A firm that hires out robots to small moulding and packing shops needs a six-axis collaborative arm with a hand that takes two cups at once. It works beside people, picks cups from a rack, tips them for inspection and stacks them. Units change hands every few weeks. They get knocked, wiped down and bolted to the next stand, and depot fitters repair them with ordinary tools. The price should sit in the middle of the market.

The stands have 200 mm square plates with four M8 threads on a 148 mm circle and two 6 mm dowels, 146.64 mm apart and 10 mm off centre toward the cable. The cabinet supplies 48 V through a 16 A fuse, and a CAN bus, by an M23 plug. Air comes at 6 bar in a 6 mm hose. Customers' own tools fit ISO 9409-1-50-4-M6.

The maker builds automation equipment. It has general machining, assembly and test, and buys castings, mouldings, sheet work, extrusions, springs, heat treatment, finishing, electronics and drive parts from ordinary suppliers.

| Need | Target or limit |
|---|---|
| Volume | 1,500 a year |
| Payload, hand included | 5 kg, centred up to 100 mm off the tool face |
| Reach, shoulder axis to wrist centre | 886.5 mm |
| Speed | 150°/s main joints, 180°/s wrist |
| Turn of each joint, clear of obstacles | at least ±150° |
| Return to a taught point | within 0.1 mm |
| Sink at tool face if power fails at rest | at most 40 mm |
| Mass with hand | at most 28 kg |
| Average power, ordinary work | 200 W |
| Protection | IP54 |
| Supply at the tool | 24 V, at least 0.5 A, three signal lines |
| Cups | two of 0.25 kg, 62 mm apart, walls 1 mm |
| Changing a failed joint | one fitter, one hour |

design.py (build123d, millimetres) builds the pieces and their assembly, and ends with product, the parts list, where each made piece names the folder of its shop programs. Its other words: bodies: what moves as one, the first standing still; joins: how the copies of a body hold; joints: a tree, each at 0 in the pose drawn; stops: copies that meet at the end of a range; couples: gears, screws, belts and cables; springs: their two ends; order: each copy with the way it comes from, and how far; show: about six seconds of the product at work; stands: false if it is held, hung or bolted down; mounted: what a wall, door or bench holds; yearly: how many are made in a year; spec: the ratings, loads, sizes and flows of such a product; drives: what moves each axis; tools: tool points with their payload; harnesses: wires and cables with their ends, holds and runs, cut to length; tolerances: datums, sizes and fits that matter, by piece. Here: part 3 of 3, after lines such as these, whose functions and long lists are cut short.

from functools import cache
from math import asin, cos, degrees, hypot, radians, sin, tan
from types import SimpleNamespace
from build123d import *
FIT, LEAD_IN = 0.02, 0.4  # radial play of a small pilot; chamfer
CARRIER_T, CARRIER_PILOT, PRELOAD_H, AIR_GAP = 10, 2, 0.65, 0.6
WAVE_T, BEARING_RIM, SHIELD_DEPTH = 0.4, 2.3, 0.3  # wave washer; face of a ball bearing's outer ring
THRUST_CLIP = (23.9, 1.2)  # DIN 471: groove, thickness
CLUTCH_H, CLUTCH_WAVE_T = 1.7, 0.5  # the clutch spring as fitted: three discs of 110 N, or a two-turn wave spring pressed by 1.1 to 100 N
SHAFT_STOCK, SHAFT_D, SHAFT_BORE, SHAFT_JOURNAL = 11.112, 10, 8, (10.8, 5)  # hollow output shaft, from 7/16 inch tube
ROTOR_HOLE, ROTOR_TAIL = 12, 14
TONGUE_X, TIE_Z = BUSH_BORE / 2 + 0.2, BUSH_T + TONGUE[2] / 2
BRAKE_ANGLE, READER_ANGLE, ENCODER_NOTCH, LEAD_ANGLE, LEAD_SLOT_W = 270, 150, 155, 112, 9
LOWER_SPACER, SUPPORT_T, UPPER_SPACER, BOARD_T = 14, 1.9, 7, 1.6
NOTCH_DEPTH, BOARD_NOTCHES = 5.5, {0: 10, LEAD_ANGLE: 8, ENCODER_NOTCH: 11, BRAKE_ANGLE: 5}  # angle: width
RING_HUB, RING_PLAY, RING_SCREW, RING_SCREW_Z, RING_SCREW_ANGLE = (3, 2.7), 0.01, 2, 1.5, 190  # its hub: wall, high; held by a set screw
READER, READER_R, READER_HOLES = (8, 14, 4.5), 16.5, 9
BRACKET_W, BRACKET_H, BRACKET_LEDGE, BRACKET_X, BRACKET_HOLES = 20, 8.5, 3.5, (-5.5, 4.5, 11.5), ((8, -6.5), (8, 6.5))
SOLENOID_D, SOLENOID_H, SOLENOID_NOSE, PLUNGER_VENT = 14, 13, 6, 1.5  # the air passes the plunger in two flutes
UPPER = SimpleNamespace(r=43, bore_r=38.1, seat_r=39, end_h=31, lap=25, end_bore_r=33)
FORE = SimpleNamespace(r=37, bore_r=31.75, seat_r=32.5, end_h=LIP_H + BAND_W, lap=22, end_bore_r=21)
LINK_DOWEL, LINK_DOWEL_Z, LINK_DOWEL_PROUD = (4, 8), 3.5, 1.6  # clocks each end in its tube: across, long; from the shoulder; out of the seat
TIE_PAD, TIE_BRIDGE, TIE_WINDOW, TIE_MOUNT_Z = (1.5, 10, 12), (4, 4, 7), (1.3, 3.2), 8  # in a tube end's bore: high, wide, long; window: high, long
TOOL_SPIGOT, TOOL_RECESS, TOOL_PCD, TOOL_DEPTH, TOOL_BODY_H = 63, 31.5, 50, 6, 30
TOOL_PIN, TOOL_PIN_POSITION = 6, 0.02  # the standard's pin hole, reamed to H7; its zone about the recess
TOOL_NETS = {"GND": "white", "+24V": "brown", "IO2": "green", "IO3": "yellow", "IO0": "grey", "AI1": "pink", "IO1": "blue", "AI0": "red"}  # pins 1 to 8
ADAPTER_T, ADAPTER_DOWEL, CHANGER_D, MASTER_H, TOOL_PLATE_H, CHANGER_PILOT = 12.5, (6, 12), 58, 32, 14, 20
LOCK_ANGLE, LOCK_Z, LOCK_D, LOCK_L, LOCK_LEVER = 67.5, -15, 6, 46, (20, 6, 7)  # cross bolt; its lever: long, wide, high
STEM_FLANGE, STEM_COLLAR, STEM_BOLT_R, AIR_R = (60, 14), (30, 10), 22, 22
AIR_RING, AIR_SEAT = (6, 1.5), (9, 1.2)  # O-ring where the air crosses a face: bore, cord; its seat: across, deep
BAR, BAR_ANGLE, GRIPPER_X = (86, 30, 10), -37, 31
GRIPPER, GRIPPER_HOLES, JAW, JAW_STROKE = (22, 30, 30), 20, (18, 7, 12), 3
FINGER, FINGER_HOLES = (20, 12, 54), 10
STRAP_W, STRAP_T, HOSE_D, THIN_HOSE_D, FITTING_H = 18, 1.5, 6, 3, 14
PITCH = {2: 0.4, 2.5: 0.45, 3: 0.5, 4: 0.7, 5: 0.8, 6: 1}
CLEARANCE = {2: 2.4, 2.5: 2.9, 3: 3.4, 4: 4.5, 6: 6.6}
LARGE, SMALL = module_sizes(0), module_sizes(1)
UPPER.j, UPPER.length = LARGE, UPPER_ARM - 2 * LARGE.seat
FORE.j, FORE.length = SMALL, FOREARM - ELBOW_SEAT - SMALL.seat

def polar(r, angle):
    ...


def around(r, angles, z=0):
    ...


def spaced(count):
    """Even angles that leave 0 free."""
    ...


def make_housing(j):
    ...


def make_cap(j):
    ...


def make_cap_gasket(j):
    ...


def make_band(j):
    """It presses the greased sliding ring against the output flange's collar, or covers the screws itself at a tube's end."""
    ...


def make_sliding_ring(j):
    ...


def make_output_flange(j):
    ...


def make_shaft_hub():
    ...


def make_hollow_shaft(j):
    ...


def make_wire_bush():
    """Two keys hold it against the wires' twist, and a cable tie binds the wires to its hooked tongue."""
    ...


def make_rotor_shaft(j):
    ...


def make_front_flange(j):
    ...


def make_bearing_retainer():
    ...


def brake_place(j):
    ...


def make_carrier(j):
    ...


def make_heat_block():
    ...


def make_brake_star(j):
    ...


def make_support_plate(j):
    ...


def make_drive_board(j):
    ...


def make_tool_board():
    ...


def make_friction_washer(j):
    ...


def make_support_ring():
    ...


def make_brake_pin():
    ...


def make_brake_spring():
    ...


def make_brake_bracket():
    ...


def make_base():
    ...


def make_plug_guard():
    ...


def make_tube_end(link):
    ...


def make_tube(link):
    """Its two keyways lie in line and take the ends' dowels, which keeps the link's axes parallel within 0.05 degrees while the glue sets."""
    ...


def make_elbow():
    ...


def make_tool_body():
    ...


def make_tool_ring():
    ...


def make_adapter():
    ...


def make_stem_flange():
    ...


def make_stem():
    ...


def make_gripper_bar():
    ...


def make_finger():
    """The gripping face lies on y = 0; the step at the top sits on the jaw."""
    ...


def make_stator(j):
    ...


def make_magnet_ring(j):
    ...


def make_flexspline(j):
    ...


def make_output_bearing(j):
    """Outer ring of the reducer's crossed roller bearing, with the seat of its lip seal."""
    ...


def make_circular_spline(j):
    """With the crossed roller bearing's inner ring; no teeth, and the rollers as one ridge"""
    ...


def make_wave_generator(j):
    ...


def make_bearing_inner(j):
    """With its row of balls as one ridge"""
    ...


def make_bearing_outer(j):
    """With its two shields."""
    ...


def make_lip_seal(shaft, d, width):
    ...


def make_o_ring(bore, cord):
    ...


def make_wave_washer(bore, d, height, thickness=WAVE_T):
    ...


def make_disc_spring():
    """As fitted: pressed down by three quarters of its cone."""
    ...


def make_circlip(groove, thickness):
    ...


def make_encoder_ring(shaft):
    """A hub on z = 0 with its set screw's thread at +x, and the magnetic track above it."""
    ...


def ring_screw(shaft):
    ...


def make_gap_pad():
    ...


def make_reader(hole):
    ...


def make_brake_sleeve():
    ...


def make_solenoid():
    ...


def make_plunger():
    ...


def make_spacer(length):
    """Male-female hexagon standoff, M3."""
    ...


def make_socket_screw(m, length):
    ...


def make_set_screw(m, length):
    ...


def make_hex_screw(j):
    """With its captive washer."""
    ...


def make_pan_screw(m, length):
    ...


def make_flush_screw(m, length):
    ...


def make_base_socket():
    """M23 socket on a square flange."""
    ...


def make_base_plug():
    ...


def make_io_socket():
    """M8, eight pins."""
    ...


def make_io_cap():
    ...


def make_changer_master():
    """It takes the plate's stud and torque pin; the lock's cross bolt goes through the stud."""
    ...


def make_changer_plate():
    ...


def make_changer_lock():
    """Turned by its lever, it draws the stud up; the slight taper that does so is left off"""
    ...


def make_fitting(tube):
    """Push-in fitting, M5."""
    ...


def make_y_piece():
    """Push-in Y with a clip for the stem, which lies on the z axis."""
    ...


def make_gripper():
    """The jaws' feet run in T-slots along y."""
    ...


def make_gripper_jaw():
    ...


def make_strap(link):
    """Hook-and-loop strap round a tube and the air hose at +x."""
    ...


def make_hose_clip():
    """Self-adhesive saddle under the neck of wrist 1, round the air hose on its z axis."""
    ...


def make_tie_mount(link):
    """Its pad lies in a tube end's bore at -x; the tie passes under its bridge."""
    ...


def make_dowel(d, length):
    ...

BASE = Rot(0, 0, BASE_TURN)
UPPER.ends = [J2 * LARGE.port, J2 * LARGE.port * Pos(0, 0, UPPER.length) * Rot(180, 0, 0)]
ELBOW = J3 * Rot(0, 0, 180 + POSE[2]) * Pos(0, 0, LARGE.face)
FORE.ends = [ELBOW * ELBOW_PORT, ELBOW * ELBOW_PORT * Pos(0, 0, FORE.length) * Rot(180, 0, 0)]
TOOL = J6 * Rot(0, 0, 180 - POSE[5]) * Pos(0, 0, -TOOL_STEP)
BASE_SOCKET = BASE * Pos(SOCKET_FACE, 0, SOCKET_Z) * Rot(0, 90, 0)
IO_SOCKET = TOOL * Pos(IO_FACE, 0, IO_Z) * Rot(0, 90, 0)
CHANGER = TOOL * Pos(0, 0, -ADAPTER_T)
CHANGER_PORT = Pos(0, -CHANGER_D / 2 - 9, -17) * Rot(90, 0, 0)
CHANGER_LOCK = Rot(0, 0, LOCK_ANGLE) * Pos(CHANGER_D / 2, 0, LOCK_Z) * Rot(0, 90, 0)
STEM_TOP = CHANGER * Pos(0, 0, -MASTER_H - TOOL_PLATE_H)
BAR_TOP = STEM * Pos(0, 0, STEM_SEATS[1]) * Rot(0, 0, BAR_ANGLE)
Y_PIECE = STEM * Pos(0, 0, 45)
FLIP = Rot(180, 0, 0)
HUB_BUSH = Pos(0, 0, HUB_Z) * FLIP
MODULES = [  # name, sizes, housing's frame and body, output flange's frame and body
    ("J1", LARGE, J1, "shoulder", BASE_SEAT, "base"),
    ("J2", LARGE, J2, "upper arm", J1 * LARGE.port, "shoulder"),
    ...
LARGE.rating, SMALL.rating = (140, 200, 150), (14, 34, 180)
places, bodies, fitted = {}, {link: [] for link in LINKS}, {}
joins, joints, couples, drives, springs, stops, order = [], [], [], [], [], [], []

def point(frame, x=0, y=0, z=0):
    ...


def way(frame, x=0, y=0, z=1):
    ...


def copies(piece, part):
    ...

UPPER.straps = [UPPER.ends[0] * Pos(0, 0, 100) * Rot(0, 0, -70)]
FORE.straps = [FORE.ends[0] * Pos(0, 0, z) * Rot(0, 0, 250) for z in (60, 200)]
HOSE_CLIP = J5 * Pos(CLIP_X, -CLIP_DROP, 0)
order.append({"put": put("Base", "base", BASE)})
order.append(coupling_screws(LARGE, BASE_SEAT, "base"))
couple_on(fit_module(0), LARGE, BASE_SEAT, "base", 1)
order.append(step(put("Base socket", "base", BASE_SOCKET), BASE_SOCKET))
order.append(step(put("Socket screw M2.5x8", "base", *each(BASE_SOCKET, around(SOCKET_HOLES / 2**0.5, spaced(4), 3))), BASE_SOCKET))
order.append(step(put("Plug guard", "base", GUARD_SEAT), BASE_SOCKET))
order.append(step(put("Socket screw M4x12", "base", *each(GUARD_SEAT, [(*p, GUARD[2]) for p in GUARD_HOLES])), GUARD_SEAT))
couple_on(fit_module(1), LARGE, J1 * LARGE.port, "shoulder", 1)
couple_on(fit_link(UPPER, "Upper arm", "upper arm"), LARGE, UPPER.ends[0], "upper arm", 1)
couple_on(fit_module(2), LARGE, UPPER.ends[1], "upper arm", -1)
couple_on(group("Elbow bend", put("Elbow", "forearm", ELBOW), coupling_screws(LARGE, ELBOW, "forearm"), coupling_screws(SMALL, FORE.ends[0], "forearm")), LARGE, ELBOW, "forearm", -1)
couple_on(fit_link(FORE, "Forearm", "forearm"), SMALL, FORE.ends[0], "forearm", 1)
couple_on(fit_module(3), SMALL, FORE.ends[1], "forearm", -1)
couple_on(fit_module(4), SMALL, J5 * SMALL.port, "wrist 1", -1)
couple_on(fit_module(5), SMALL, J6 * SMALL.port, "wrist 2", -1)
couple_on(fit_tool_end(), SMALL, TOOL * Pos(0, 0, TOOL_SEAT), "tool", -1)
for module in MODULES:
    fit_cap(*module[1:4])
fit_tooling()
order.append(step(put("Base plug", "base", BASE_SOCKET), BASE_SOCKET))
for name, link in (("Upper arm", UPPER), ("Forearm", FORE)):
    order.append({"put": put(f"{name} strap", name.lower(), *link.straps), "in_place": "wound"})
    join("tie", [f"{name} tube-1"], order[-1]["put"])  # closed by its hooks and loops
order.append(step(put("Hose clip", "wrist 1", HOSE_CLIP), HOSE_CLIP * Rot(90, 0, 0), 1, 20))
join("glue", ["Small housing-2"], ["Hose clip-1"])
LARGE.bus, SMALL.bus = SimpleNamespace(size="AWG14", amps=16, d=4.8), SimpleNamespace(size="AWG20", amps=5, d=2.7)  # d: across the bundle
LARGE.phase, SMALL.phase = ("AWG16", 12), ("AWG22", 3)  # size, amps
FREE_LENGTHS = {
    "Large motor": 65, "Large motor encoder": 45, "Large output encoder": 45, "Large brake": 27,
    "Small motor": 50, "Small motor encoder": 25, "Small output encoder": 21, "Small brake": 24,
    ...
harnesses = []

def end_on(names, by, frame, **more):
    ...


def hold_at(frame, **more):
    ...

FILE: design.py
def wire_leads(name, j, at):
    """Motor, encoders and brake: each lead climbs through its notch in the board's rim to its plug."""
    m, outward, rim, plate = fitted[name], Rot(0, 90, 0), j.board_r - NOTCH_DEPTH / 2, j.deck + LOWER_SPACER
    reader, (size, amps) = at * Rot(0, 0, READER_ANGLE) * Pos(READER_R + READER[0] / 2, 0, plate), j.phase
    supply = [("+3V3", "red"), ("GND", "black")]
    leads = [  # name, plug, unit, where its wires leave, notch, place in the notch, wire, amps, nets
        ("motor", "J5", m.stator, at * Rot(0, 0, LEAD_ANGLE) * Pos(j.lead_r, 0, j.stator_top + j.winding[1]), LEAD_ANGLE, 0, size, amps,
         [("PHASE_U", "red"), ("PHASE_V", "yellow"), ("PHASE_W", "black")]),
        ("motor encoder", "J6", m.motor_reader, reader * Pos(0, -1, -READER[2] / 2) * outward, ENCODER_NOTCH, -2.7, "AWG30", 0.03,
         [*supply, ("ENC_A", "yellow"), ("ENC_B", "green"), ("ENC_ANGLE", "white")]),
        ("output encoder", "J7", m.output_reader, reader * Pos(0, 4, SUPPORT_T + READER[2] / 2) * outward, ENCODER_NOTCH, 2.7, "AWG30", 0.03,
         [*supply, ("SSI_CLK", "blue"), ("SSI_DATA", "white")]),
        ("brake", "J8", m.solenoid, at * brake_place(j) * Pos(SOLENOID_D / 2, 0, BRACKET_H + SOLENOID_H / 2) * outward, BRAKE_ANGLE, 0, "AWG28", 0.5,
         [("+12V", "red"), ("BRAKE", "black")]),
    ]
    for title, ref, unit, frame, notch, aside, wire, amps, nets in leads:
        harnesses.append({"name": f"{name} {title}", "after": m.board[0],
                          "ends": {"unit": end_on(unit, "lead", frame), "board": {"board": m.board[0], "ref": ref}},
                          "runs": [["unit", FREE_LENGTHS[f"{j.name} {title}"], point(at * Rot(0, 0, notch), rim, aside, j.board_top - 2), "board"]],
                          "wires": [[net, f"unit.{k}", f"board.{k}", f"{wire} PTFE {colour}", amps] for k, (net, colour) in enumerate(nets, 1)]})


def bus_plugs(index, power, can, **more):
    name, j, at, *_ = MODULES[index]
    end = {"board": fitted[name].board[0], "fitted_in_place": True, **more}
    return [{**end, "ref": power, "out": way(at, *polar(1, j.plugs[power][2]), 0)}, {**end, "ref": can}]


def by_shaft(index, bus, power="J1", kind=None):
    """One end of a bus harness: its two plugs, the fork, each branch's way from the fork, and the trunk's.
    It is threaded while the module lies on the bench, and tied to the keyed bushes of board and hub, so that the joint twists it only in between."""
    name, j, at, _, face, _ = MODULES[index]
    m, top, on_tongue = fitted[name], at * Pos(0, 0, j.board_top), Pos(TONGUE_X - bus.d / 2, 0, TIE_Z)
    return SimpleNamespace(kind=kind or f"{j.name} shaft", plugs=bus_plugs(index, power, "J2"), fork=hold_at(at * j.board_bush * on_tongue, tie=m.board_bush[0]),
                           branches=[[point(top, *polar(j.plugs[power][0] / 4, j.plugs[power][1]), j.r / 4.5)], [point(top, *polar(9, j.plugs["J2"][1]), 11.5)]],
                           hub=hold_at(face * HUB_BUSH * on_tongue, tie=m.hub_bush[0]), twist=FREE_LENGTHS[f"{j.name} twist"], trunk=[])


def by_port(index, after):
    """Led up the port's channel and through the board's notch as the coupling closes, and then connected."""
    name, j, at, *_ = MODULES[index]
    top, x, lean = at * Pos(0, 0, j.board_top), j.board_r - 3, Rot(0, -20 if j is LARGE else 0, 0)
    return SimpleNamespace(kind=f"{j.name} port", plugs=bus_plugs(index, "J3", "J4", after=after), fork=hold_at(top * Pos(x, 0, -1) * lean),
                           branches=[[point(top, x - 8, 1, 6)], [point(top, x - 5, -4, 11.5)]], hub=None, trunk=[point(at, x, 0, j.deck + 6)])


def in_link(link, end, **more):
    """A cable tie on the mount in a tube's end."""
    return hold_at(link.ends[end] * Pos(TIE_BRIDGE[0] + link.j.bus.d / 2 - link.end_bore_r, 0, TIE_MOUNT_Z), tie=link.mounts[end], **more)


def in_base():
    """A service loop lies in the base: the socket is soldered outside, and J1 lifts off far enough to reach its hub."""
    back = BASE_SOCKET * Pos(0, 0, -12) * FLIP
    return SimpleNamespace(kind="Base", plugs=[end_on(["Base socket-1"], "solder", back * Pos(x, 0, 0), pitch=4) for x in (-3, 3)],
                           fork=hold_at(back * Pos(0, 0, 25)), branches=[[], []], hub=None,
                           trunk=[point(BASE, *p) for p in ((32, 6, 19), (16, 26, 15), (-12, 26, 13), (-22, 6, 13), (-6, 0, 20))])


def in_tool():
    """A service loop lies under the tool ring: both plugs go in through its bore, with the finished tool end held off J6."""
    loop = [point(TOOL, *polar(r, angle), z) for r, angle, z in ((10, 130, 25.5), (18, 190, 27), (18, 250, 28), (18, 310, 28))]
    return SimpleNamespace(kind="Tool", plugs=[{"board": "Tool board-1", "ref": ref} for ref in ("J1", "J2")], fork=hold_at(TOOL * Pos(18, 0, 28) * Rot(-90, 0, 0)),
                           branches=[[point(TOOL, 17, 9, 23)], [point(TOOL, 10, 10, 28), point(TOOL, 2, 3, 22)]], hub=None, trunk=loop[::-1])


def wire_bus(name, after, bus, first, between, second, rail="+48V", **ties):
    """A power pair and a CAN pair, each twisted from end to end."""
    ends, holds, runs, anchors = {}, ties, [], []
    for fork, side in (("in", first), ("out", second)):
        holds[fork] = side.fork
        anchors.append("hub" if side.hub else fork)
        if side.hub:
            holds["hub"] = side.hub
            runs.append([fork, side.twist, "hub"])
        for pair, plug, branch in zip(("power", "CAN"), side.plugs, side.branches):
            ends[f"{pair} {fork}"] = plug
            runs.append([fork, FREE_LENGTHS[f"{side.kind} {pair}"], *branch, f"{pair} {fork}"])
    runs.insert(0, [anchors[0], FREE_LENGTHS[name], *first.trunk, *between, *second.trunk[::-1], anchors[1]])
    wires = [[net, f"power in.{k}", f"power out.{k}", f"{bus.size} PTFE flex {colour}", bus.amps] for k, net, colour in ((1, rail, "red"), (2, "GND", "black"))]
    wires += [[net, f"CAN in.{k}", f"CAN out.{k}", f"AWG26 PTFE flex {colour}", 0.05] for k, net, colour in ((1, "CANH", "white"), (2, "CANL", "blue"))]
    harnesses.append({"name": name, "after": after, "ends": ends, "holds": holds, "wires": wires, "runs": [{"via": run, "cover": "twisted"} for run in runs]})


def lay_single(name, after, cable, start, end, *between):
    harnesses.append({"name": name, "after": after, "ends": {"start": start, "end": end}, "runs": [["start", FREE_LENGTHS[name], *between, "end"]],
                      "cables": [{**cable, "from": "start", "to": "end"}]})


for module in MODULES:
    wire_leads(*module[:3])
wire_bus("Base bus", *fitted["J1"].board_bush, LARGE.bus, in_base(), [], by_shaft(0, LARGE.bus))
wire_bus("Shoulder bus", *fitted["J2"].board_bush, LARGE.bus, by_port(0, "@J2"), [], by_shaft(1, LARGE.bus))
wire_bus("Upper arm bus", "@Upper arm far end", LARGE.bus, by_port(1, "@Upper arm"), ["near", FREE_LENGTHS["Upper arm tube"], "far", FREE_LENGTHS["Upper arm bus"]],
         by_port(2, "@J3"), near=in_link(UPPER, 0), far=in_link(UPPER, 1))
wire_bus("Forearm bus", *fitted["J3"].board_bush, SMALL.bus, by_shaft(2, SMALL.bus, "J9", "Elbow"),
         [point(ELBOW, 12, 0, -30), "near", FREE_LENGTHS["Forearm tube"], "far", FREE_LENGTHS["Forearm tail"]],
         by_port(3, "@J4"), rail="WRIST>+48V", near=in_link(FORE, 0), far=in_link(FORE, 1, after="@Forearm"))  # slack in the elbow: the near tie is closed with the link held off
wire_bus("Wrist 1 bus", *fitted["J4"].board_bush, SMALL.bus, by_shaft(3, SMALL.bus), [], by_port(4, "@J5"))
wire_bus("Wrist 2 bus", *fitted["J5"].board_bush, SMALL.bus, by_shaft(4, SMALL.bus), [], by_port(5, "@J6"))
wire_bus("Tool bus", *fitted["J6"].board_bush, SMALL.bus, by_shaft(5, SMALL.bus), [], in_tool(), rail="+48V>BUS")
harnesses.append({"name": "Tool socket", "after": "Tool socket-1",
                  "ends": {"socket": end_on(["Tool socket-1"], "lead", IO_SOCKET * Pos(0, 0, -8) * FLIP), "board": {"board": "Tool board-1", "ref": "J3", "fitted_in_place": True}},
                  "runs": [["socket", FREE_LENGTHS["Tool socket"], "board"]],
                  "wires": [[net, f"socket.{k}", f"board.{k}", f"AWG28 PTFE {colour}", 0.8 if k < 3 else 0.2] for k, (net, colour) in enumerate(TOOL_NETS.items(), 1)]})
lay_single("Cabinet cable", "Base plug-1", {"kind": "2x2.5 screened cable with a screened twisted CAN pair", "d": 10, "amps": LARGE.bus.amps}, end_on(["Base socket-1"], "M23 6", BASE_SOCKET * Pos(0, 0, 52), drawn="Base plug-1"),
           {"by": "open", "at": point(BASE, 230, 0, 6), "out": way(BASE, -1, 0, 0)})

# Air: one hose up the outside of the arm to the tool changer, and on through the Y piece to both grippers.
# The work cell's 3/2 valve, at the open end, fills it to open the jaws and vents it to let the springs grip.
THIN_HOSE = {"kind": "grey PU air hose", "d": THIN_HOSE_D}
lay_single("Stem hose", "@Stem top", THIN_HOSE, end_on(["Fitting 3-1"], "fitting", STEM_TOP * Pos(0, -AIR_R, -STEM_FLANGE[1] - FITTING_H) * FLIP),
           end_on(["Y piece-1"], "fitting", Y_PIECE * Pos(0, -AIR_R, 26)))
for k, (name, side) in enumerate((("Front gripper hose", 1), ("Rear gripper hose", -1)), 1):
    lay_single(name, "Y piece-1", THIN_HOSE, end_on(["Y piece-1"], "fitting", Y_PIECE * Pos(0, -AIR_R - 6 * side, 0) * FLIP),
               end_on([f"Gripper-{k}"], "fitting", BAR_TOP * Pos(side * GRIPPER_X, 0, FITTING_H), drawn=f"Fitting 3-{k + 1}"))
strap_holds = {f"{name} {k}": hold_at(strap * Pos(link.r + STRAP_T + HOSE_D / 2, 0, 0), by=f"{name} strap-{k}")
               for name, link in (("Upper arm", UPPER), ("Forearm", FORE)) for k, strap in enumerate(link.straps, 1)}
harnesses.append({
    "name": "Air hose",  # its loops are let out for the full range of every axis
    "ends": {"valve": {"by": "open", "at": [110, 190, 0], "out": [-0.15, 0.15, 1]}, "changer": end_on(["Fitting 6-1"], "fitting", CHANGER * CHANGER_PORT * Pos(0, 0, FITTING_H))},
    "holds": {**strap_holds, "Wrist": hold_at(HOSE_CLIP, by="Hose clip-1")},
    "runs": [["valve", 1060, [120, 250, 150], [260, 330, 190], [390, 200, 100], [300, 60, 60], [175, 35, 150], "Upper arm 1",
              435, [140, 90, 430], [40, 110, 490], "Forearm 1", 141, "Forearm 2",
              350, [-90, -265, 420], [-80, -260, 350], [-20, -215, 350], [5, -250, 420], "Wrist",
              420, [-70, -385, 425], [-160, -400, 410], [-170, -440, 365], "changer"]],
    "cables": [{"kind": "black PU air hose", "d": HOSE_D, "from": "valve", "to": "changer"}],
})


# ---- Pieces
ORANGE, BLACK, BARE, WROUGHT = "#f08a14 paint", "#17171a anodised aluminium", "aluminium", "aluminium 6061-T6"
pieces = {}


def thread(d, start, end, pitch=None, male=False):
    return {"male": male, "d": d, "pitch": pitch or PITCH[d], "from": list(start), "to": list(end)}


def made(name, material, finish, **more):
    pieces[name] = {"folder": name.lower().replace(" ", "_"), "material": material, "finish": finish, **more}


def bought(name, sold_as, material, finish, grams, **more):
    pieces[name] = {"bought": sold_as, "material": material, "finish": finish, "grams": grams, **more}


def bought_spacer(name, length):
    bought(name, f"nickel-plated hexagon pillar M3 x {length} with a stud of 6", "brass", "nickel", round(0.22 * length, 1),
           threads=[thread(3, (0, 0, 0), (0, 0, -6), male=True), thread(3, (0, 0, length), (0, 0, length - 6))])


def list_module(j, reducer, reducer_grams, motor, motor_grams, bearing):
    size, (bolt_r, count, _) = j.name, j.spline_bolts
    made(f"{size} housing", "aluminium A380", ORANGE)
    made(f"{size} cap", "PC-ABS", "black plastic")
    made(f"{size} cap gasket", "foam", "black rubber")
    made(f"{size} band", "rubber NBR", "black rubber")
    made(f"{size} sliding ring", "acetal (POM)", "black plastic")
    made(f"{size} output flange", WROUGHT, BLACK)
    made(f"{size} hollow shaft", "stainless steel 304", "stainless steel")
    made(f"{size} rotor shaft", "alloy steel 42CrMo4", "steel")
    made(f"{size} front flange", WROUGHT, BARE)
    made(f"{size} carrier", WROUGHT, BARE)
    made(f"{size} brake star", "spring steel", "blackened steel")  # strip that is bought hardened and tempered to 48 HRC
    made(f"{size} friction washer", "phosphor bronze", "bronze")
    made(f"{size} support plate", "aluminium 5052-H32", BARE)
    made(f"{size} drive board", "FR4", "green")
    for part, grams in zip(("flexspline", "output bearing", "circular spline", "wave generator"), reducer_grams):
        bought(f"{size} {part}", reducer, "alloy steel", "bright steel", grams)
    bought(f"{size} reducer seal", reducer, "rubber NBR", "black rubber", j.roller_seal[0] // 10)
    pieces[f"{size} circular spline"]["threads"] = [thread(j.screw, (x, y, z), (x, y, z + j.spline_w)) for x, y, z in around(bolt_r, spaced(count), j.spline_z)]
    bought(f"{size} stator", motor, "laminated silicon steel and copper", "copper", motor_grams[0])
    bought(f"{size} magnet ring", motor, "steel ring with neodymium magnets", "nickel", motor_grams[1])
    pieces[f"{size} bearing inner ring"] = pieces[f"{size} bearing outer ring"] = {"bought": f"BEARING {bearing}"}
    pieces[f"{size} O-ring"] = {"bought": "ORING {}x{}".format(*j.o_ring)}
    for part, shaft, (d, width) in (("motor seal", j.bearing[0], j.motor_seal), ("output seal", j.nose_d, j.nose_seal)):
        bought(f"{size} {part}", f"shaft lip seal G {shaft} x {d} x {width}, NBR", "rubber NBR", "black rubber", d // 10)
    bought(f"{size} preload washer", f"wave spring washer for bearing {bearing}, {j.preload} N", "spring steel", "bright steel", 0.5, flexible=True)
    bought(f"{size} circlip", f"shaft circlip DIN 471 {j.brake_d} x {j.circlip[1]}", "spring steel", "blackened steel", 1, flexible=True)
    bought_spacer(f"{size} cap post", j.post_h)
    bought(f"Hex screw M{j.screw}x{j.bolt_length}", "hexagon screw M{} x {} 10.9 with captive hard washer {} x {}, ISO 10644".format(j.screw, j.bolt_length, *j.washer),
           "steel", "blackened steel", 2.2 if j is LARGE else 1, threads=[thread(j.screw, (0, 0, -j.washer[1]), (0, 0, -j.bolt_length), male=True)])


list_module(LARGE, "strain wave reducer, high-torque hat unit 25 with crossed roller bearing and lip seal, 120 to 1, 140 N m average, 217 N m peak, 395 N m in a stop", (130, 500, 590, 220),
            "frameless torque motor 85 x 23, bore 51, 2.4 N m, wound for 3200 rpm at 48 V", (461, 191), 6805)
list_module(SMALL, "strain wave reducer, high-torque hat unit 14 with crossed roller bearing and lip seal, 100 to 1, 14 N m average, 36 N m peak, 70 N m in a stop", (45, 175, 185, 45),
            "frameless torque motor 50 x 14, bore 26, 0.42 N m, 3800 rpm at 48 V", (112, 49), 6803)
for name in ("Base", "Plug guard", "Upper arm end", "Forearm end", "Tool body", "Tool ring", "Finger"):
    made(name, WROUGHT, BLACK)
for name in ("Upper arm tube", "Forearm tube"):
    made(name, WROUGHT, ORANGE)
for name in ("Brake bracket", "Heat block", "Adapter", "Stem flange", "Gripper bar"):
    made(name, WROUGHT, BARE)
made("Elbow", "aluminium A356", ORANGE)
made("Shaft hub", "stainless steel 303", "stainless steel")
made("Wire bush", "PA6", "white plastic")
made("Support ring", "acetal (POM)", "white plastic")
made("Bearing retainer", "structural steel S355", "zinc steel")
made("Brake pin", "alloy steel 42CrMo4", "steel")
made("Brake spring", "spring steel", "steel")
made("Tool board", "FR4", "green")
made("Stem", "stainless steel 303", "stainless steel")
bought_spacer("Lower spacer", LOWER_SPACER)
bought_spacer("Upper spacer", UPPER_SPACER)

SOLENOID = "tubular push solenoid actuator 14 x 13, coned pole, vented through plunger, 12 V, 24 ohms, 2.3 mm stroke, pushes 1 N open at 0.5 A, holds 2 N at 0.2 A, 1 W"
MOTOR_ENCODER, OUTPUT_ENCODER = "magnetic encoder ring and reader 24, hub bore 14, 8192 steps and absolute angle", "magnetic encoder ring and reader 24, hub bore 10, absolute 19 bit"
AIR_GRIPPER, TOOL_CHANGER = "parallel gripper with twin air cylinder 10, stroke 6, closed by a spring with 20 N, opened by air at 6 bar", "manual tool changer 58 with cross bolt, 10 kg, one air passage"
bought("Large clutch spring", "disc spring for ball bearings 36.6 x 20.4 x 0.5, free height 1.3, 110 N", "spring steel", "blackened steel", 2.8, flexible=True)
bought("Small clutch spring", "nested wave spring washer 15 x 22, two turns of 0.25, free height 2.8, 100 N at 1.7", "spring steel", "bright steel", 0.8, flexible=True)
bought("Brake sleeve", "wrapped plain bush ISO 3547 8 x 10 x 8", "bronze", "bronze", 1.8)
bought("Brake solenoid", SOLENOID, "steel and copper", "zinc steel", 12, threads=[thread(SOLENOID_NOSE, (0, 0, 0), (0, 0, -3), 0.5, True)])
bought("Solenoid plunger", SOLENOID, "steel", "steel", 2)
bought("Gap pad", "self-adhesive thermal gap pad 16 x 25 x 1.5, 3 W/mK", "rubber", "grey rubber", 1.5)
for name, sold_as, shaft in (("Motor encoder ring", MOTOR_ENCODER, ROTOR_TAIL), ("Output encoder ring", OUTPUT_ENCODER, SHAFT_D)):
    bought(name, sold_as, "steel", "dark grey steel", 8, threads=[thread(RING_SCREW, point(ring_screw(shaft)), point(ring_screw(shaft), z=-RING_HUB[0]))])
bought("Motor encoder reader", MOTOR_ENCODER, "PBT", "black plastic", 1.5, threads=[thread(2, (0, y, READER[2]), (0, y, 0)) for y in (-READER_HOLES / 2, READER_HOLES / 2)])
bought("Output encoder reader", OUTPUT_ENCODER, "PBT", "black plastic", 1.5)
bought("Base socket", "M23 flange socket with flange seal, 6 pins, 28 A", "brass", "nickel", 45, threads=[thread(23, (0, 0, 18), (0, 0, 9), 1, True)])
bought("Base plug", "M23 cable plug, 6 pins, 28 A", "brass", "nickel", 85, threads=[thread(23, (0, 0, 9), (0, 0, 18), 1)])
bought("Tool socket", "M8 panel socket with seal, 8 pins, 1.5 A", "brass", "nickel", 6, threads=[thread(8, (0, 0, 0), (0, 0, -8), 1, True), thread(8, (0, 0, 2), (0, 0, 10), 1, True)])
bought("Socket cap", "M8 knurled dust cap", "brass", "nickel", 5, threads=[thread(8, (0, 0, 2), (0, 0, 10.5), 1)])
bought("Changer master", TOOL_CHANGER, "aluminium", BARE, 195,
       threads=[thread(5, point(CHANGER_PORT), point(CHANGER_PORT, z=-6)), thread(LOCK_D, point(CHANGER_LOCK, z=-(CHANGER_D + CHANGER_PILOT) / 2), point(CHANGER_LOCK, z=-LOCK_L - 2))])
bought("Changer lock", TOOL_CHANGER, "stainless steel", "stainless steel", 17, threads=[thread(LOCK_D, (0, 0, 9 - LOCK_L), (0, 0, -LOCK_L), male=True)])
bought("Changer plate", TOOL_CHANGER, "aluminium", BARE, 110, threads=[thread(4, (x, y, z), (x, y, z + 9)) for x, y, z in around(STEM_BOLT_R, spaced(4), -TOOL_PLATE_H)])
bought("Gripper", AIR_GRIPPER, "aluminium", BARE, 70, threads=[thread(4, (0, y, 0), (0, y, -8)) for y in (-GRIPPER_HOLES / 2, GRIPPER_HOLES / 2)])
bought("Gripper jaw", AIR_GRIPPER, "steel", "blackened steel", 13, threads=[thread(3, (x, JAW[1], -JAW[2] / 2), (x, 0, -JAW[2] / 2)) for x in (-FINGER_HOLES / 2, FINGER_HOLES / 2)])
bought("Y piece", "push-in Y piece for 3 mm tube, with rod clip", "PBT", "white plastic", 7)
for tube in (THIN_HOSE_D, HOSE_D):
    bought(f"Fitting {tube}", f"push-in fitting M5, {tube} mm tube, 10 bar", "brass", "nickel", tube, threads=[thread(5, (0, 0, 0), (0, 0, -4), male=True)])
for name in ("Upper arm strap", "Forearm strap"):
    bought(name, f"hook-and-loop cable strap 18 wide, {name.lower()}", "nylon webbing", "black fabric", 5, flexible=True)
bought("Hose clip", "self-adhesive cable clip, 6 mm", "PA66", "white plastic", 0.5)
for name in ("Upper arm tie mount", "Forearm tie mount"):
    bought(name, f"self-adhesive cable tie mount 10 x 12, {name.removesuffix(' tie mount').lower()}", "PA66", "white plastic", 0.3)
bought("Bearing circlip", f"shaft circlip DIN 471 {LARGE.bearing[0]} x {THRUST_CLIP[1]}", "spring steel", "blackened steel", 2, flexible=True)
pieces["Link dowel"] = {"bought": "ISO2338 {}x{}".format(*LINK_DOWEL)}
pieces["Air O-ring"] = {"bought": "ORING {}x{}".format(*AIR_RING)}
pieces["Dowel"] = {"bought": "ISO2338 {}x{}".format(*ADAPTER_DOWEL)}
for name in places:
    kind, _, size = name.partition(" screw ")
    if size and name not in pieces:
        standard, finish = {"Socket": ("ISO4762", "blackened steel"), "Set": ("ISO4026", "blackened steel"), "Pan": ("ISO7045", "zinc steel"), "Flush": ("ISO10642", "zinc steel")}[kind]
        pieces[name] = {"bought": f"{standard} {size}", "finish": finish}

GRIP, RELEASE = ({name: travel for name in bodies if name.endswith("jaw")} for travel in (2.5, 0))

if __name__ == "__main__":
    assembly = Compound(children=[
        *copies("Base", make_base()),  # Base
        *copies("Base socket", make_base_socket()),  # Base socket
        *copies("Base plug", make_base_plug()),  # Base plug
        *copies("Plug guard", make_plug_guard()),  # Plug guard
        *copies("Large housing", make_housing(LARGE)),  # Large housing
        *copies("Large stator", make_stator(LARGE)),  # Large stator
        *copies("Large carrier", make_carrier(LARGE)),  # Large carrier
        *copies("Large front flange", make_front_flange(LARGE)),  # Large front flange
        *copies("Large rotor shaft", make_rotor_shaft(LARGE)),  # Large rotor shaft
        *copies("Large magnet ring", make_magnet_ring(LARGE)),  # Large magnet ring
        *copies("Large wave generator", make_wave_generator(LARGE)),  # Large wave generator
        *copies("Large bearing inner ring", make_bearing_inner(LARGE)),  # Large bearing inner ring
        *copies("Large bearing outer ring", make_bearing_outer(LARGE)),  # Large bearing outer ring
        *copies("Large motor seal", make_lip_seal(LARGE.bearing[0], *LARGE.motor_seal)),  # Large motor seal
        *copies("Large flexspline", make_flexspline(LARGE)),  # Large flexspline
        *copies("Large output bearing", make_output_bearing(LARGE)),  # Large output bearing
        *copies("Large circular spline", make_circular_spline(LARGE)),  # Large circular spline
        *copies("Large output flange", make_output_flange(LARGE)),  # Large output flange
        *copies("Large output seal", make_lip_seal(LARGE.nose_d, *LARGE.nose_seal)),  # Large output seal
        *copies("Large hollow shaft", make_hollow_shaft(LARGE)),  # Large hollow shaft
        *copies("Large preload washer", make_wave_washer(LARGE.bearing[1] - 2 * BEARING_RIM, LARGE.bearing[1] - 0.4, PRELOAD_H)),  # Large preload washer
        *copies("Large reducer seal", make_lip_seal(2 * LARGE.spline_r, *LARGE.roller_seal)),  # Large reducer seal
        *copies("Large O-ring", make_o_ring(*LARGE.o_ring)),  # Large O-ring
        *copies("Large friction washer", make_friction_washer(LARGE)),  # Large friction washer
        *copies("Large brake star", make_brake_star(LARGE)),  # Large brake star
        *copies("Large clutch spring", make_disc_spring()),  # Large clutch spring
        *copies("Large circlip", make_circlip(*LARGE.circlip)),  # Large circlip
        *copies("Large support plate", make_support_plate(LARGE)),  # Large support plate
        *copies("Large drive board", make_drive_board(LARGE)),  # Large drive board
        *copies("Large cap post", make_spacer(LARGE.post_h)),  # Large cap post
        *copies("Large band", make_band(LARGE)),  # Large band
        *copies("Large sliding ring", make_sliding_ring(LARGE)),  # Large sliding ring
        *copies("Large cap gasket", make_cap_gasket(LARGE)),  # Large cap gasket
        *copies("Large cap", make_cap(LARGE)),  # Large cap
        *copies("Small band", make_band(SMALL)),  # Small band
        *copies("Small housing", make_housing(SMALL)),  # Small housing
        *copies("Small stator", make_stator(SMALL)),  # Small stator
        *copies("Small carrier", make_carrier(SMALL)),  # Small carrier
        *copies("Small front flange", make_front_flange(SMALL)),  # Small front flange
        *copies("Small rotor shaft", make_rotor_shaft(SMALL)),  # Small rotor shaft
        *copies("Small magnet ring", make_magnet_ring(SMALL)),  # Small magnet ring
        *copies("Small wave generator", make_wave_generator(SMALL)),  # Small wave generator
        *copies("Small bearing inner ring", make_bearing_inner(SMALL)),  # Small bearing inner ring
        *copies("Small bearing outer ring", make_bearing_outer(SMALL)),  # Small bearing outer ring
        *copies("Small motor seal", make_lip_seal(SMALL.bearing[0], *SMALL.motor_seal)),  # Small motor seal
        *copies("Small flexspline", make_flexspline(SMALL)),  # Small flexspline
        *copies("Small output bearing", make_output_bearing(SMALL)),  # Small output bearing
        *copies("Small circular spline", make_circular_spline(SMALL)),  # Small circular spline
        *copies("Small output flange", make_output_flange(SMALL)),  # Small output flange
        *copies("Small output seal", make_lip_seal(SMALL.nose_d, *SMALL.nose_seal)),  # Small output seal
        *copies("Small hollow shaft", make_hollow_shaft(SMALL)),  # Small hollow shaft
        *copies("Small preload washer", make_wave_washer(SMALL.bearing[1] - 2 * BEARING_RIM, SMALL.bearing[1] - 0.4, PRELOAD_H)),  # Small preload washer
        *copies("Small reducer seal", make_lip_seal(2 * SMALL.spline_r, *SMALL.roller_seal)),  # Small reducer seal
        *copies("Small O-ring", make_o_ring(*SMALL.o_ring)),  # Small O-ring
        *copies("Small friction washer", make_friction_washer(SMALL)),  # Small friction washer
        *copies("Small brake star", make_brake_star(SMALL)),  # Small brake star
        *copies("Small clutch spring", make_wave_washer(SMALL.brake_d + 0.3, SMALL.clutch_d, CLUTCH_H, CLUTCH_WAVE_T)),  # Small clutch spring
        *copies("Small circlip", make_circlip(*SMALL.circlip)),  # Small circlip
        *copies("Small support plate", make_support_plate(SMALL)),  # Small support plate
        *copies("Small drive board", make_drive_board(SMALL)),  # Small drive board
        *copies("Small cap post", make_spacer(SMALL.post_h)),  # Small cap post
        *copies("Small sliding ring", make_sliding_ring(SMALL)),  # Small sliding ring
        *copies("Small cap gasket", make_cap_gasket(SMALL)),  # Small cap gasket
        *copies("Small cap", make_cap(SMALL)),  # Small cap
        *copies("Bearing retainer", make_bearing_retainer()),  # Bearing retainer
        *copies("Bearing circlip", make_circlip(*THRUST_CLIP)),  # Bearing circlip
        *copies("Shaft hub", make_shaft_hub()),  # Shaft hub
        *copies("Wire bush", make_wire_bush()),  # Wire bush
        *copies("Brake sleeve", make_brake_sleeve()),  # Brake sleeve
        *copies("Brake spring", make_brake_spring()),  # Brake spring
        *copies("Brake pin", make_brake_pin()),  # Brake pin
        *copies("Solenoid plunger", make_plunger()),  # Solenoid plunger
        *copies("Brake solenoid", make_solenoid()),  # Brake solenoid
        *copies("Brake bracket", make_brake_bracket()),  # Brake bracket
        *copies("Heat block", make_heat_block()),  # Heat block
        *copies("Gap pad", make_gap_pad()),  # Gap pad
        *copies("Motor encoder ring", make_encoder_ring(ROTOR_TAIL)),  # Motor encoder ring
        *copies("Output encoder ring", make_encoder_ring(SHAFT_D)),  # Output encoder ring
        *copies("Support ring", make_support_ring()),  # Support ring
        *copies("Motor encoder reader", make_reader(2)),  # Motor encoder reader
        *copies("Output encoder reader", make_reader(CLEARANCE[2])),  # Output encoder reader
        *copies("Lower spacer", make_spacer(LOWER_SPACER)),  # Lower spacer
        *copies("Upper spacer", make_spacer(UPPER_SPACER)),  # Upper spacer
        *copies("Upper arm tube", make_tube(UPPER)),  # Upper arm tube
        *copies("Upper arm end", make_tube_end(UPPER)),  # Upper arm end
        *copies("Elbow", make_elbow()),  # Elbow
        *copies("Forearm tube", make_tube(FORE)),  # Forearm tube
        *copies("Forearm end", make_tube_end(FORE)),  # Forearm end
        *copies("Link dowel", make_dowel(*LINK_DOWEL)),  # Link dowel
        *copies("Upper arm tie mount", make_tie_mount(UPPER)),  # Upper arm tie mount
        *copies("Forearm tie mount", make_tie_mount(FORE)),  # Forearm tie mount
        *copies("Tool socket", make_io_socket()),  # Tool socket
        *copies("Tool body", make_tool_body()),  # Tool body
        *copies("Tool board", make_tool_board()),  # Tool board
        *copies("Socket cap", make_io_cap()),  # Socket cap
        *copies("Tool ring", make_tool_ring()),  # Tool ring
        *copies("Adapter", make_adapter()),  # Adapter
        *copies("Dowel", make_dowel(*ADAPTER_DOWEL)),  # Dowel
        *copies("Stem", make_stem()),  # Stem
        *copies("Gripper bar", make_gripper_bar()),  # Gripper bar
        *copies("Y piece", make_y_piece()),  # Y piece
        *copies("Gripper", make_gripper()),  # Gripper
        *copies("Gripper jaw", make_gripper_jaw()),  # Gripper jaw
        *copies("Finger", make_finger()),  # Finger
        *copies("Stem flange", make_stem_flange()),  # Stem flange
        *copies("Air O-ring", make_o_ring(*AIR_RING)),  # Air O-ring
        *copies("Changer plate", make_changer_plate()),  # Changer plate
        *copies("Fitting 3", make_fitting(THIN_HOSE_D)),  # Fitting 3
        *copies("Changer master", make_changer_master()),  # Changer master
        *copies("Changer lock", make_changer_lock()),  # Changer lock
        *copies("Fitting 6", make_fitting(HOSE_D)),  # Fitting 6
        *copies("Upper arm strap", make_strap(UPPER)),  # Upper arm strap
        *copies("Forearm strap", make_strap(FORE)),  # Forearm strap
        *copies("Hose clip", make_hose_clip()),  # Hose clip
        *copies("Flush screw M2.5x10", make_flush_screw(2.5, 10)),  # Flush screw M2.5x10
        *copies("Flush screw M3x8", make_flush_screw(3, 8)),  # Flush screw M3x8
        *copies("Hex screw M3x12", make_hex_screw(SMALL)),  # Hex screw M3x12
        *copies("Hex screw M4x14", make_hex_screw(LARGE)),  # Hex screw M4x14
        *copies("Pan screw M2x10", make_pan_screw(2, 10)),  # Pan screw M2x10
        *copies("Pan screw M2x5", make_pan_screw(2, 5)),  # Pan screw M2x5
        *copies("Pan screw M2x6", make_pan_screw(2, 6)),  # Pan screw M2x6
        *copies("Pan screw M3x6", make_pan_screw(3, 6)),  # Pan screw M3x6
        *copies("Set screw M2x3", make_set_screw(2, 3)),  # Set screw M2x3
        *copies("Socket screw M2.5x8", make_socket_screw(2.5, 8)),  # Socket screw M2.5x8
        *copies("Socket screw M3x10", make_socket_screw(3, 10)),  # Socket screw M3x10
        *copies("Socket screw M3x12", make_socket_screw(3, 12)),  # Socket screw M3x12
        *copies("Socket screw M3x16", make_socket_screw(3, 16)),  # Socket screw M3x16
        *copies("Socket screw M3x20", make_socket_screw(3, 20)),  # Socket screw M3x20
        *copies("Socket screw M3x25", make_socket_screw(3, 25)),  # Socket screw M3x25
        *copies("Socket screw M3x6", make_socket_screw(3, 6)),  # Socket screw M3x6
        *copies("Socket screw M3x8", make_socket_screw(3, 8)),  # Socket screw M3x8
        *copies("Socket screw M4x12", make_socket_screw(4, 12)),  # Socket screw M4x12
        *copies("Socket screw M4x16", make_socket_screw(4, 16)),  # Socket screw M4x16
        *copies("Socket screw M4x30", make_socket_screw(4, 30)),  # Socket screw M4x30
        *copies("Socket screw M4x35", make_socket_screw(4, 35)),  # Socket screw M4x35
        *copies("Socket screw M6x12", make_socket_screw(6, 12)),  # Socket screw M6x12
        *copies("Socket screw M6x16", make_socket_screw(6, 16)),  # Socket screw M6x16
    ])

product = {
    "name": "Six-axis collaborative robot arm, 5 kg",
    "yearly": 1500,
    "pieces": pieces,
    "bodies": bodies,
    "joins": joins,
    "joints": joints,
    "stops": stops,
    "couples": couples,
    "springs": springs,
    "drives": drives,
    "tools": [  # the arm's 5 kg count the tooling in, and fall off with their distance from the flange; the two grippers hold 0.25 kg each
        {"on": "Tool body-1", "at": point(TOOL), "payload_kg": 5},
        {"on": "Gripper bar-1", "at": point(BAR_TOP, z=-BAR[2] - GRIPPER[2] - FINGER[2]), "payload_kg": 0.5},
    ],
    "harnesses": harnesses,
    "tolerances": {  # ISO 9409-1: the face seats, recess and spigot centre, and the pin clocks
        "Tool body": {"datums": [[0, TOOL_PCD / 2, 0], [0, TOOL_RECESS / 2, TOOL_DEPTH / 2]],
                      "features": [{"at": [TOOL_PCD / 2, 0, TOOL_DEPTH / 2], "size": "H7", "position": TOOL_PIN_POSITION}]},
        "Adapter": {"datums": [[0, TOOL_PCD / 2, 0], [0, TOOL_RECESS / 2 - FIT, TOOL_DEPTH / 2]],
                    "features": [{"at": [TOOL_PCD / 2, 0, -ADAPTER_T / 2], "position": TOOL_PIN_POSITION}]},
    },
    "order": order,
    "show": [
        {"move": {"J1": -25, "J2": 22, "J3": 0, "J4": -22, "J6": -25}, "seconds": 1.2},
        {"move": GRIP, "seconds": 0.3},
        {"move": {"J1": 20, "J2": 15, "J3": -35, "J4": 0, "J5": 60, "J6": 90}, "seconds": 1.5},
        {"move": {"J1": 70, "J2": 42, "J3": -28, "J4": -14, "J5": 0, "J6": -90}, "seconds": 1.7},
        {"move": RELEASE, "seconds": 0.3},
        {"move": {"J1": 0, "J2": 0, "J3": 0, "J4": 0, "J6": 0}, "seconds": 1.4},
    ],
    "stands": False,
    "mounted": ["Base-1"],
    "spec": {
        "grams": 24070 + 1100,  # the arm, and an estimate for the tooling
        "volts": 48, "watts": 200, "ip": 54,
        "mates": [["Tool body-1", "PCD 50"], ["Base-1", "PCD 148"]],
        "flows": [{"of": "air", "bar": 6, "in": point(CHANGER * CHANGER_PORT, z=FITTING_H - 2), "out": point(STEM_TOP, 0, -AIR_R, 2 - STEM_FLANGE[1] - FITTING_H), "bore": 2}],
    },
}
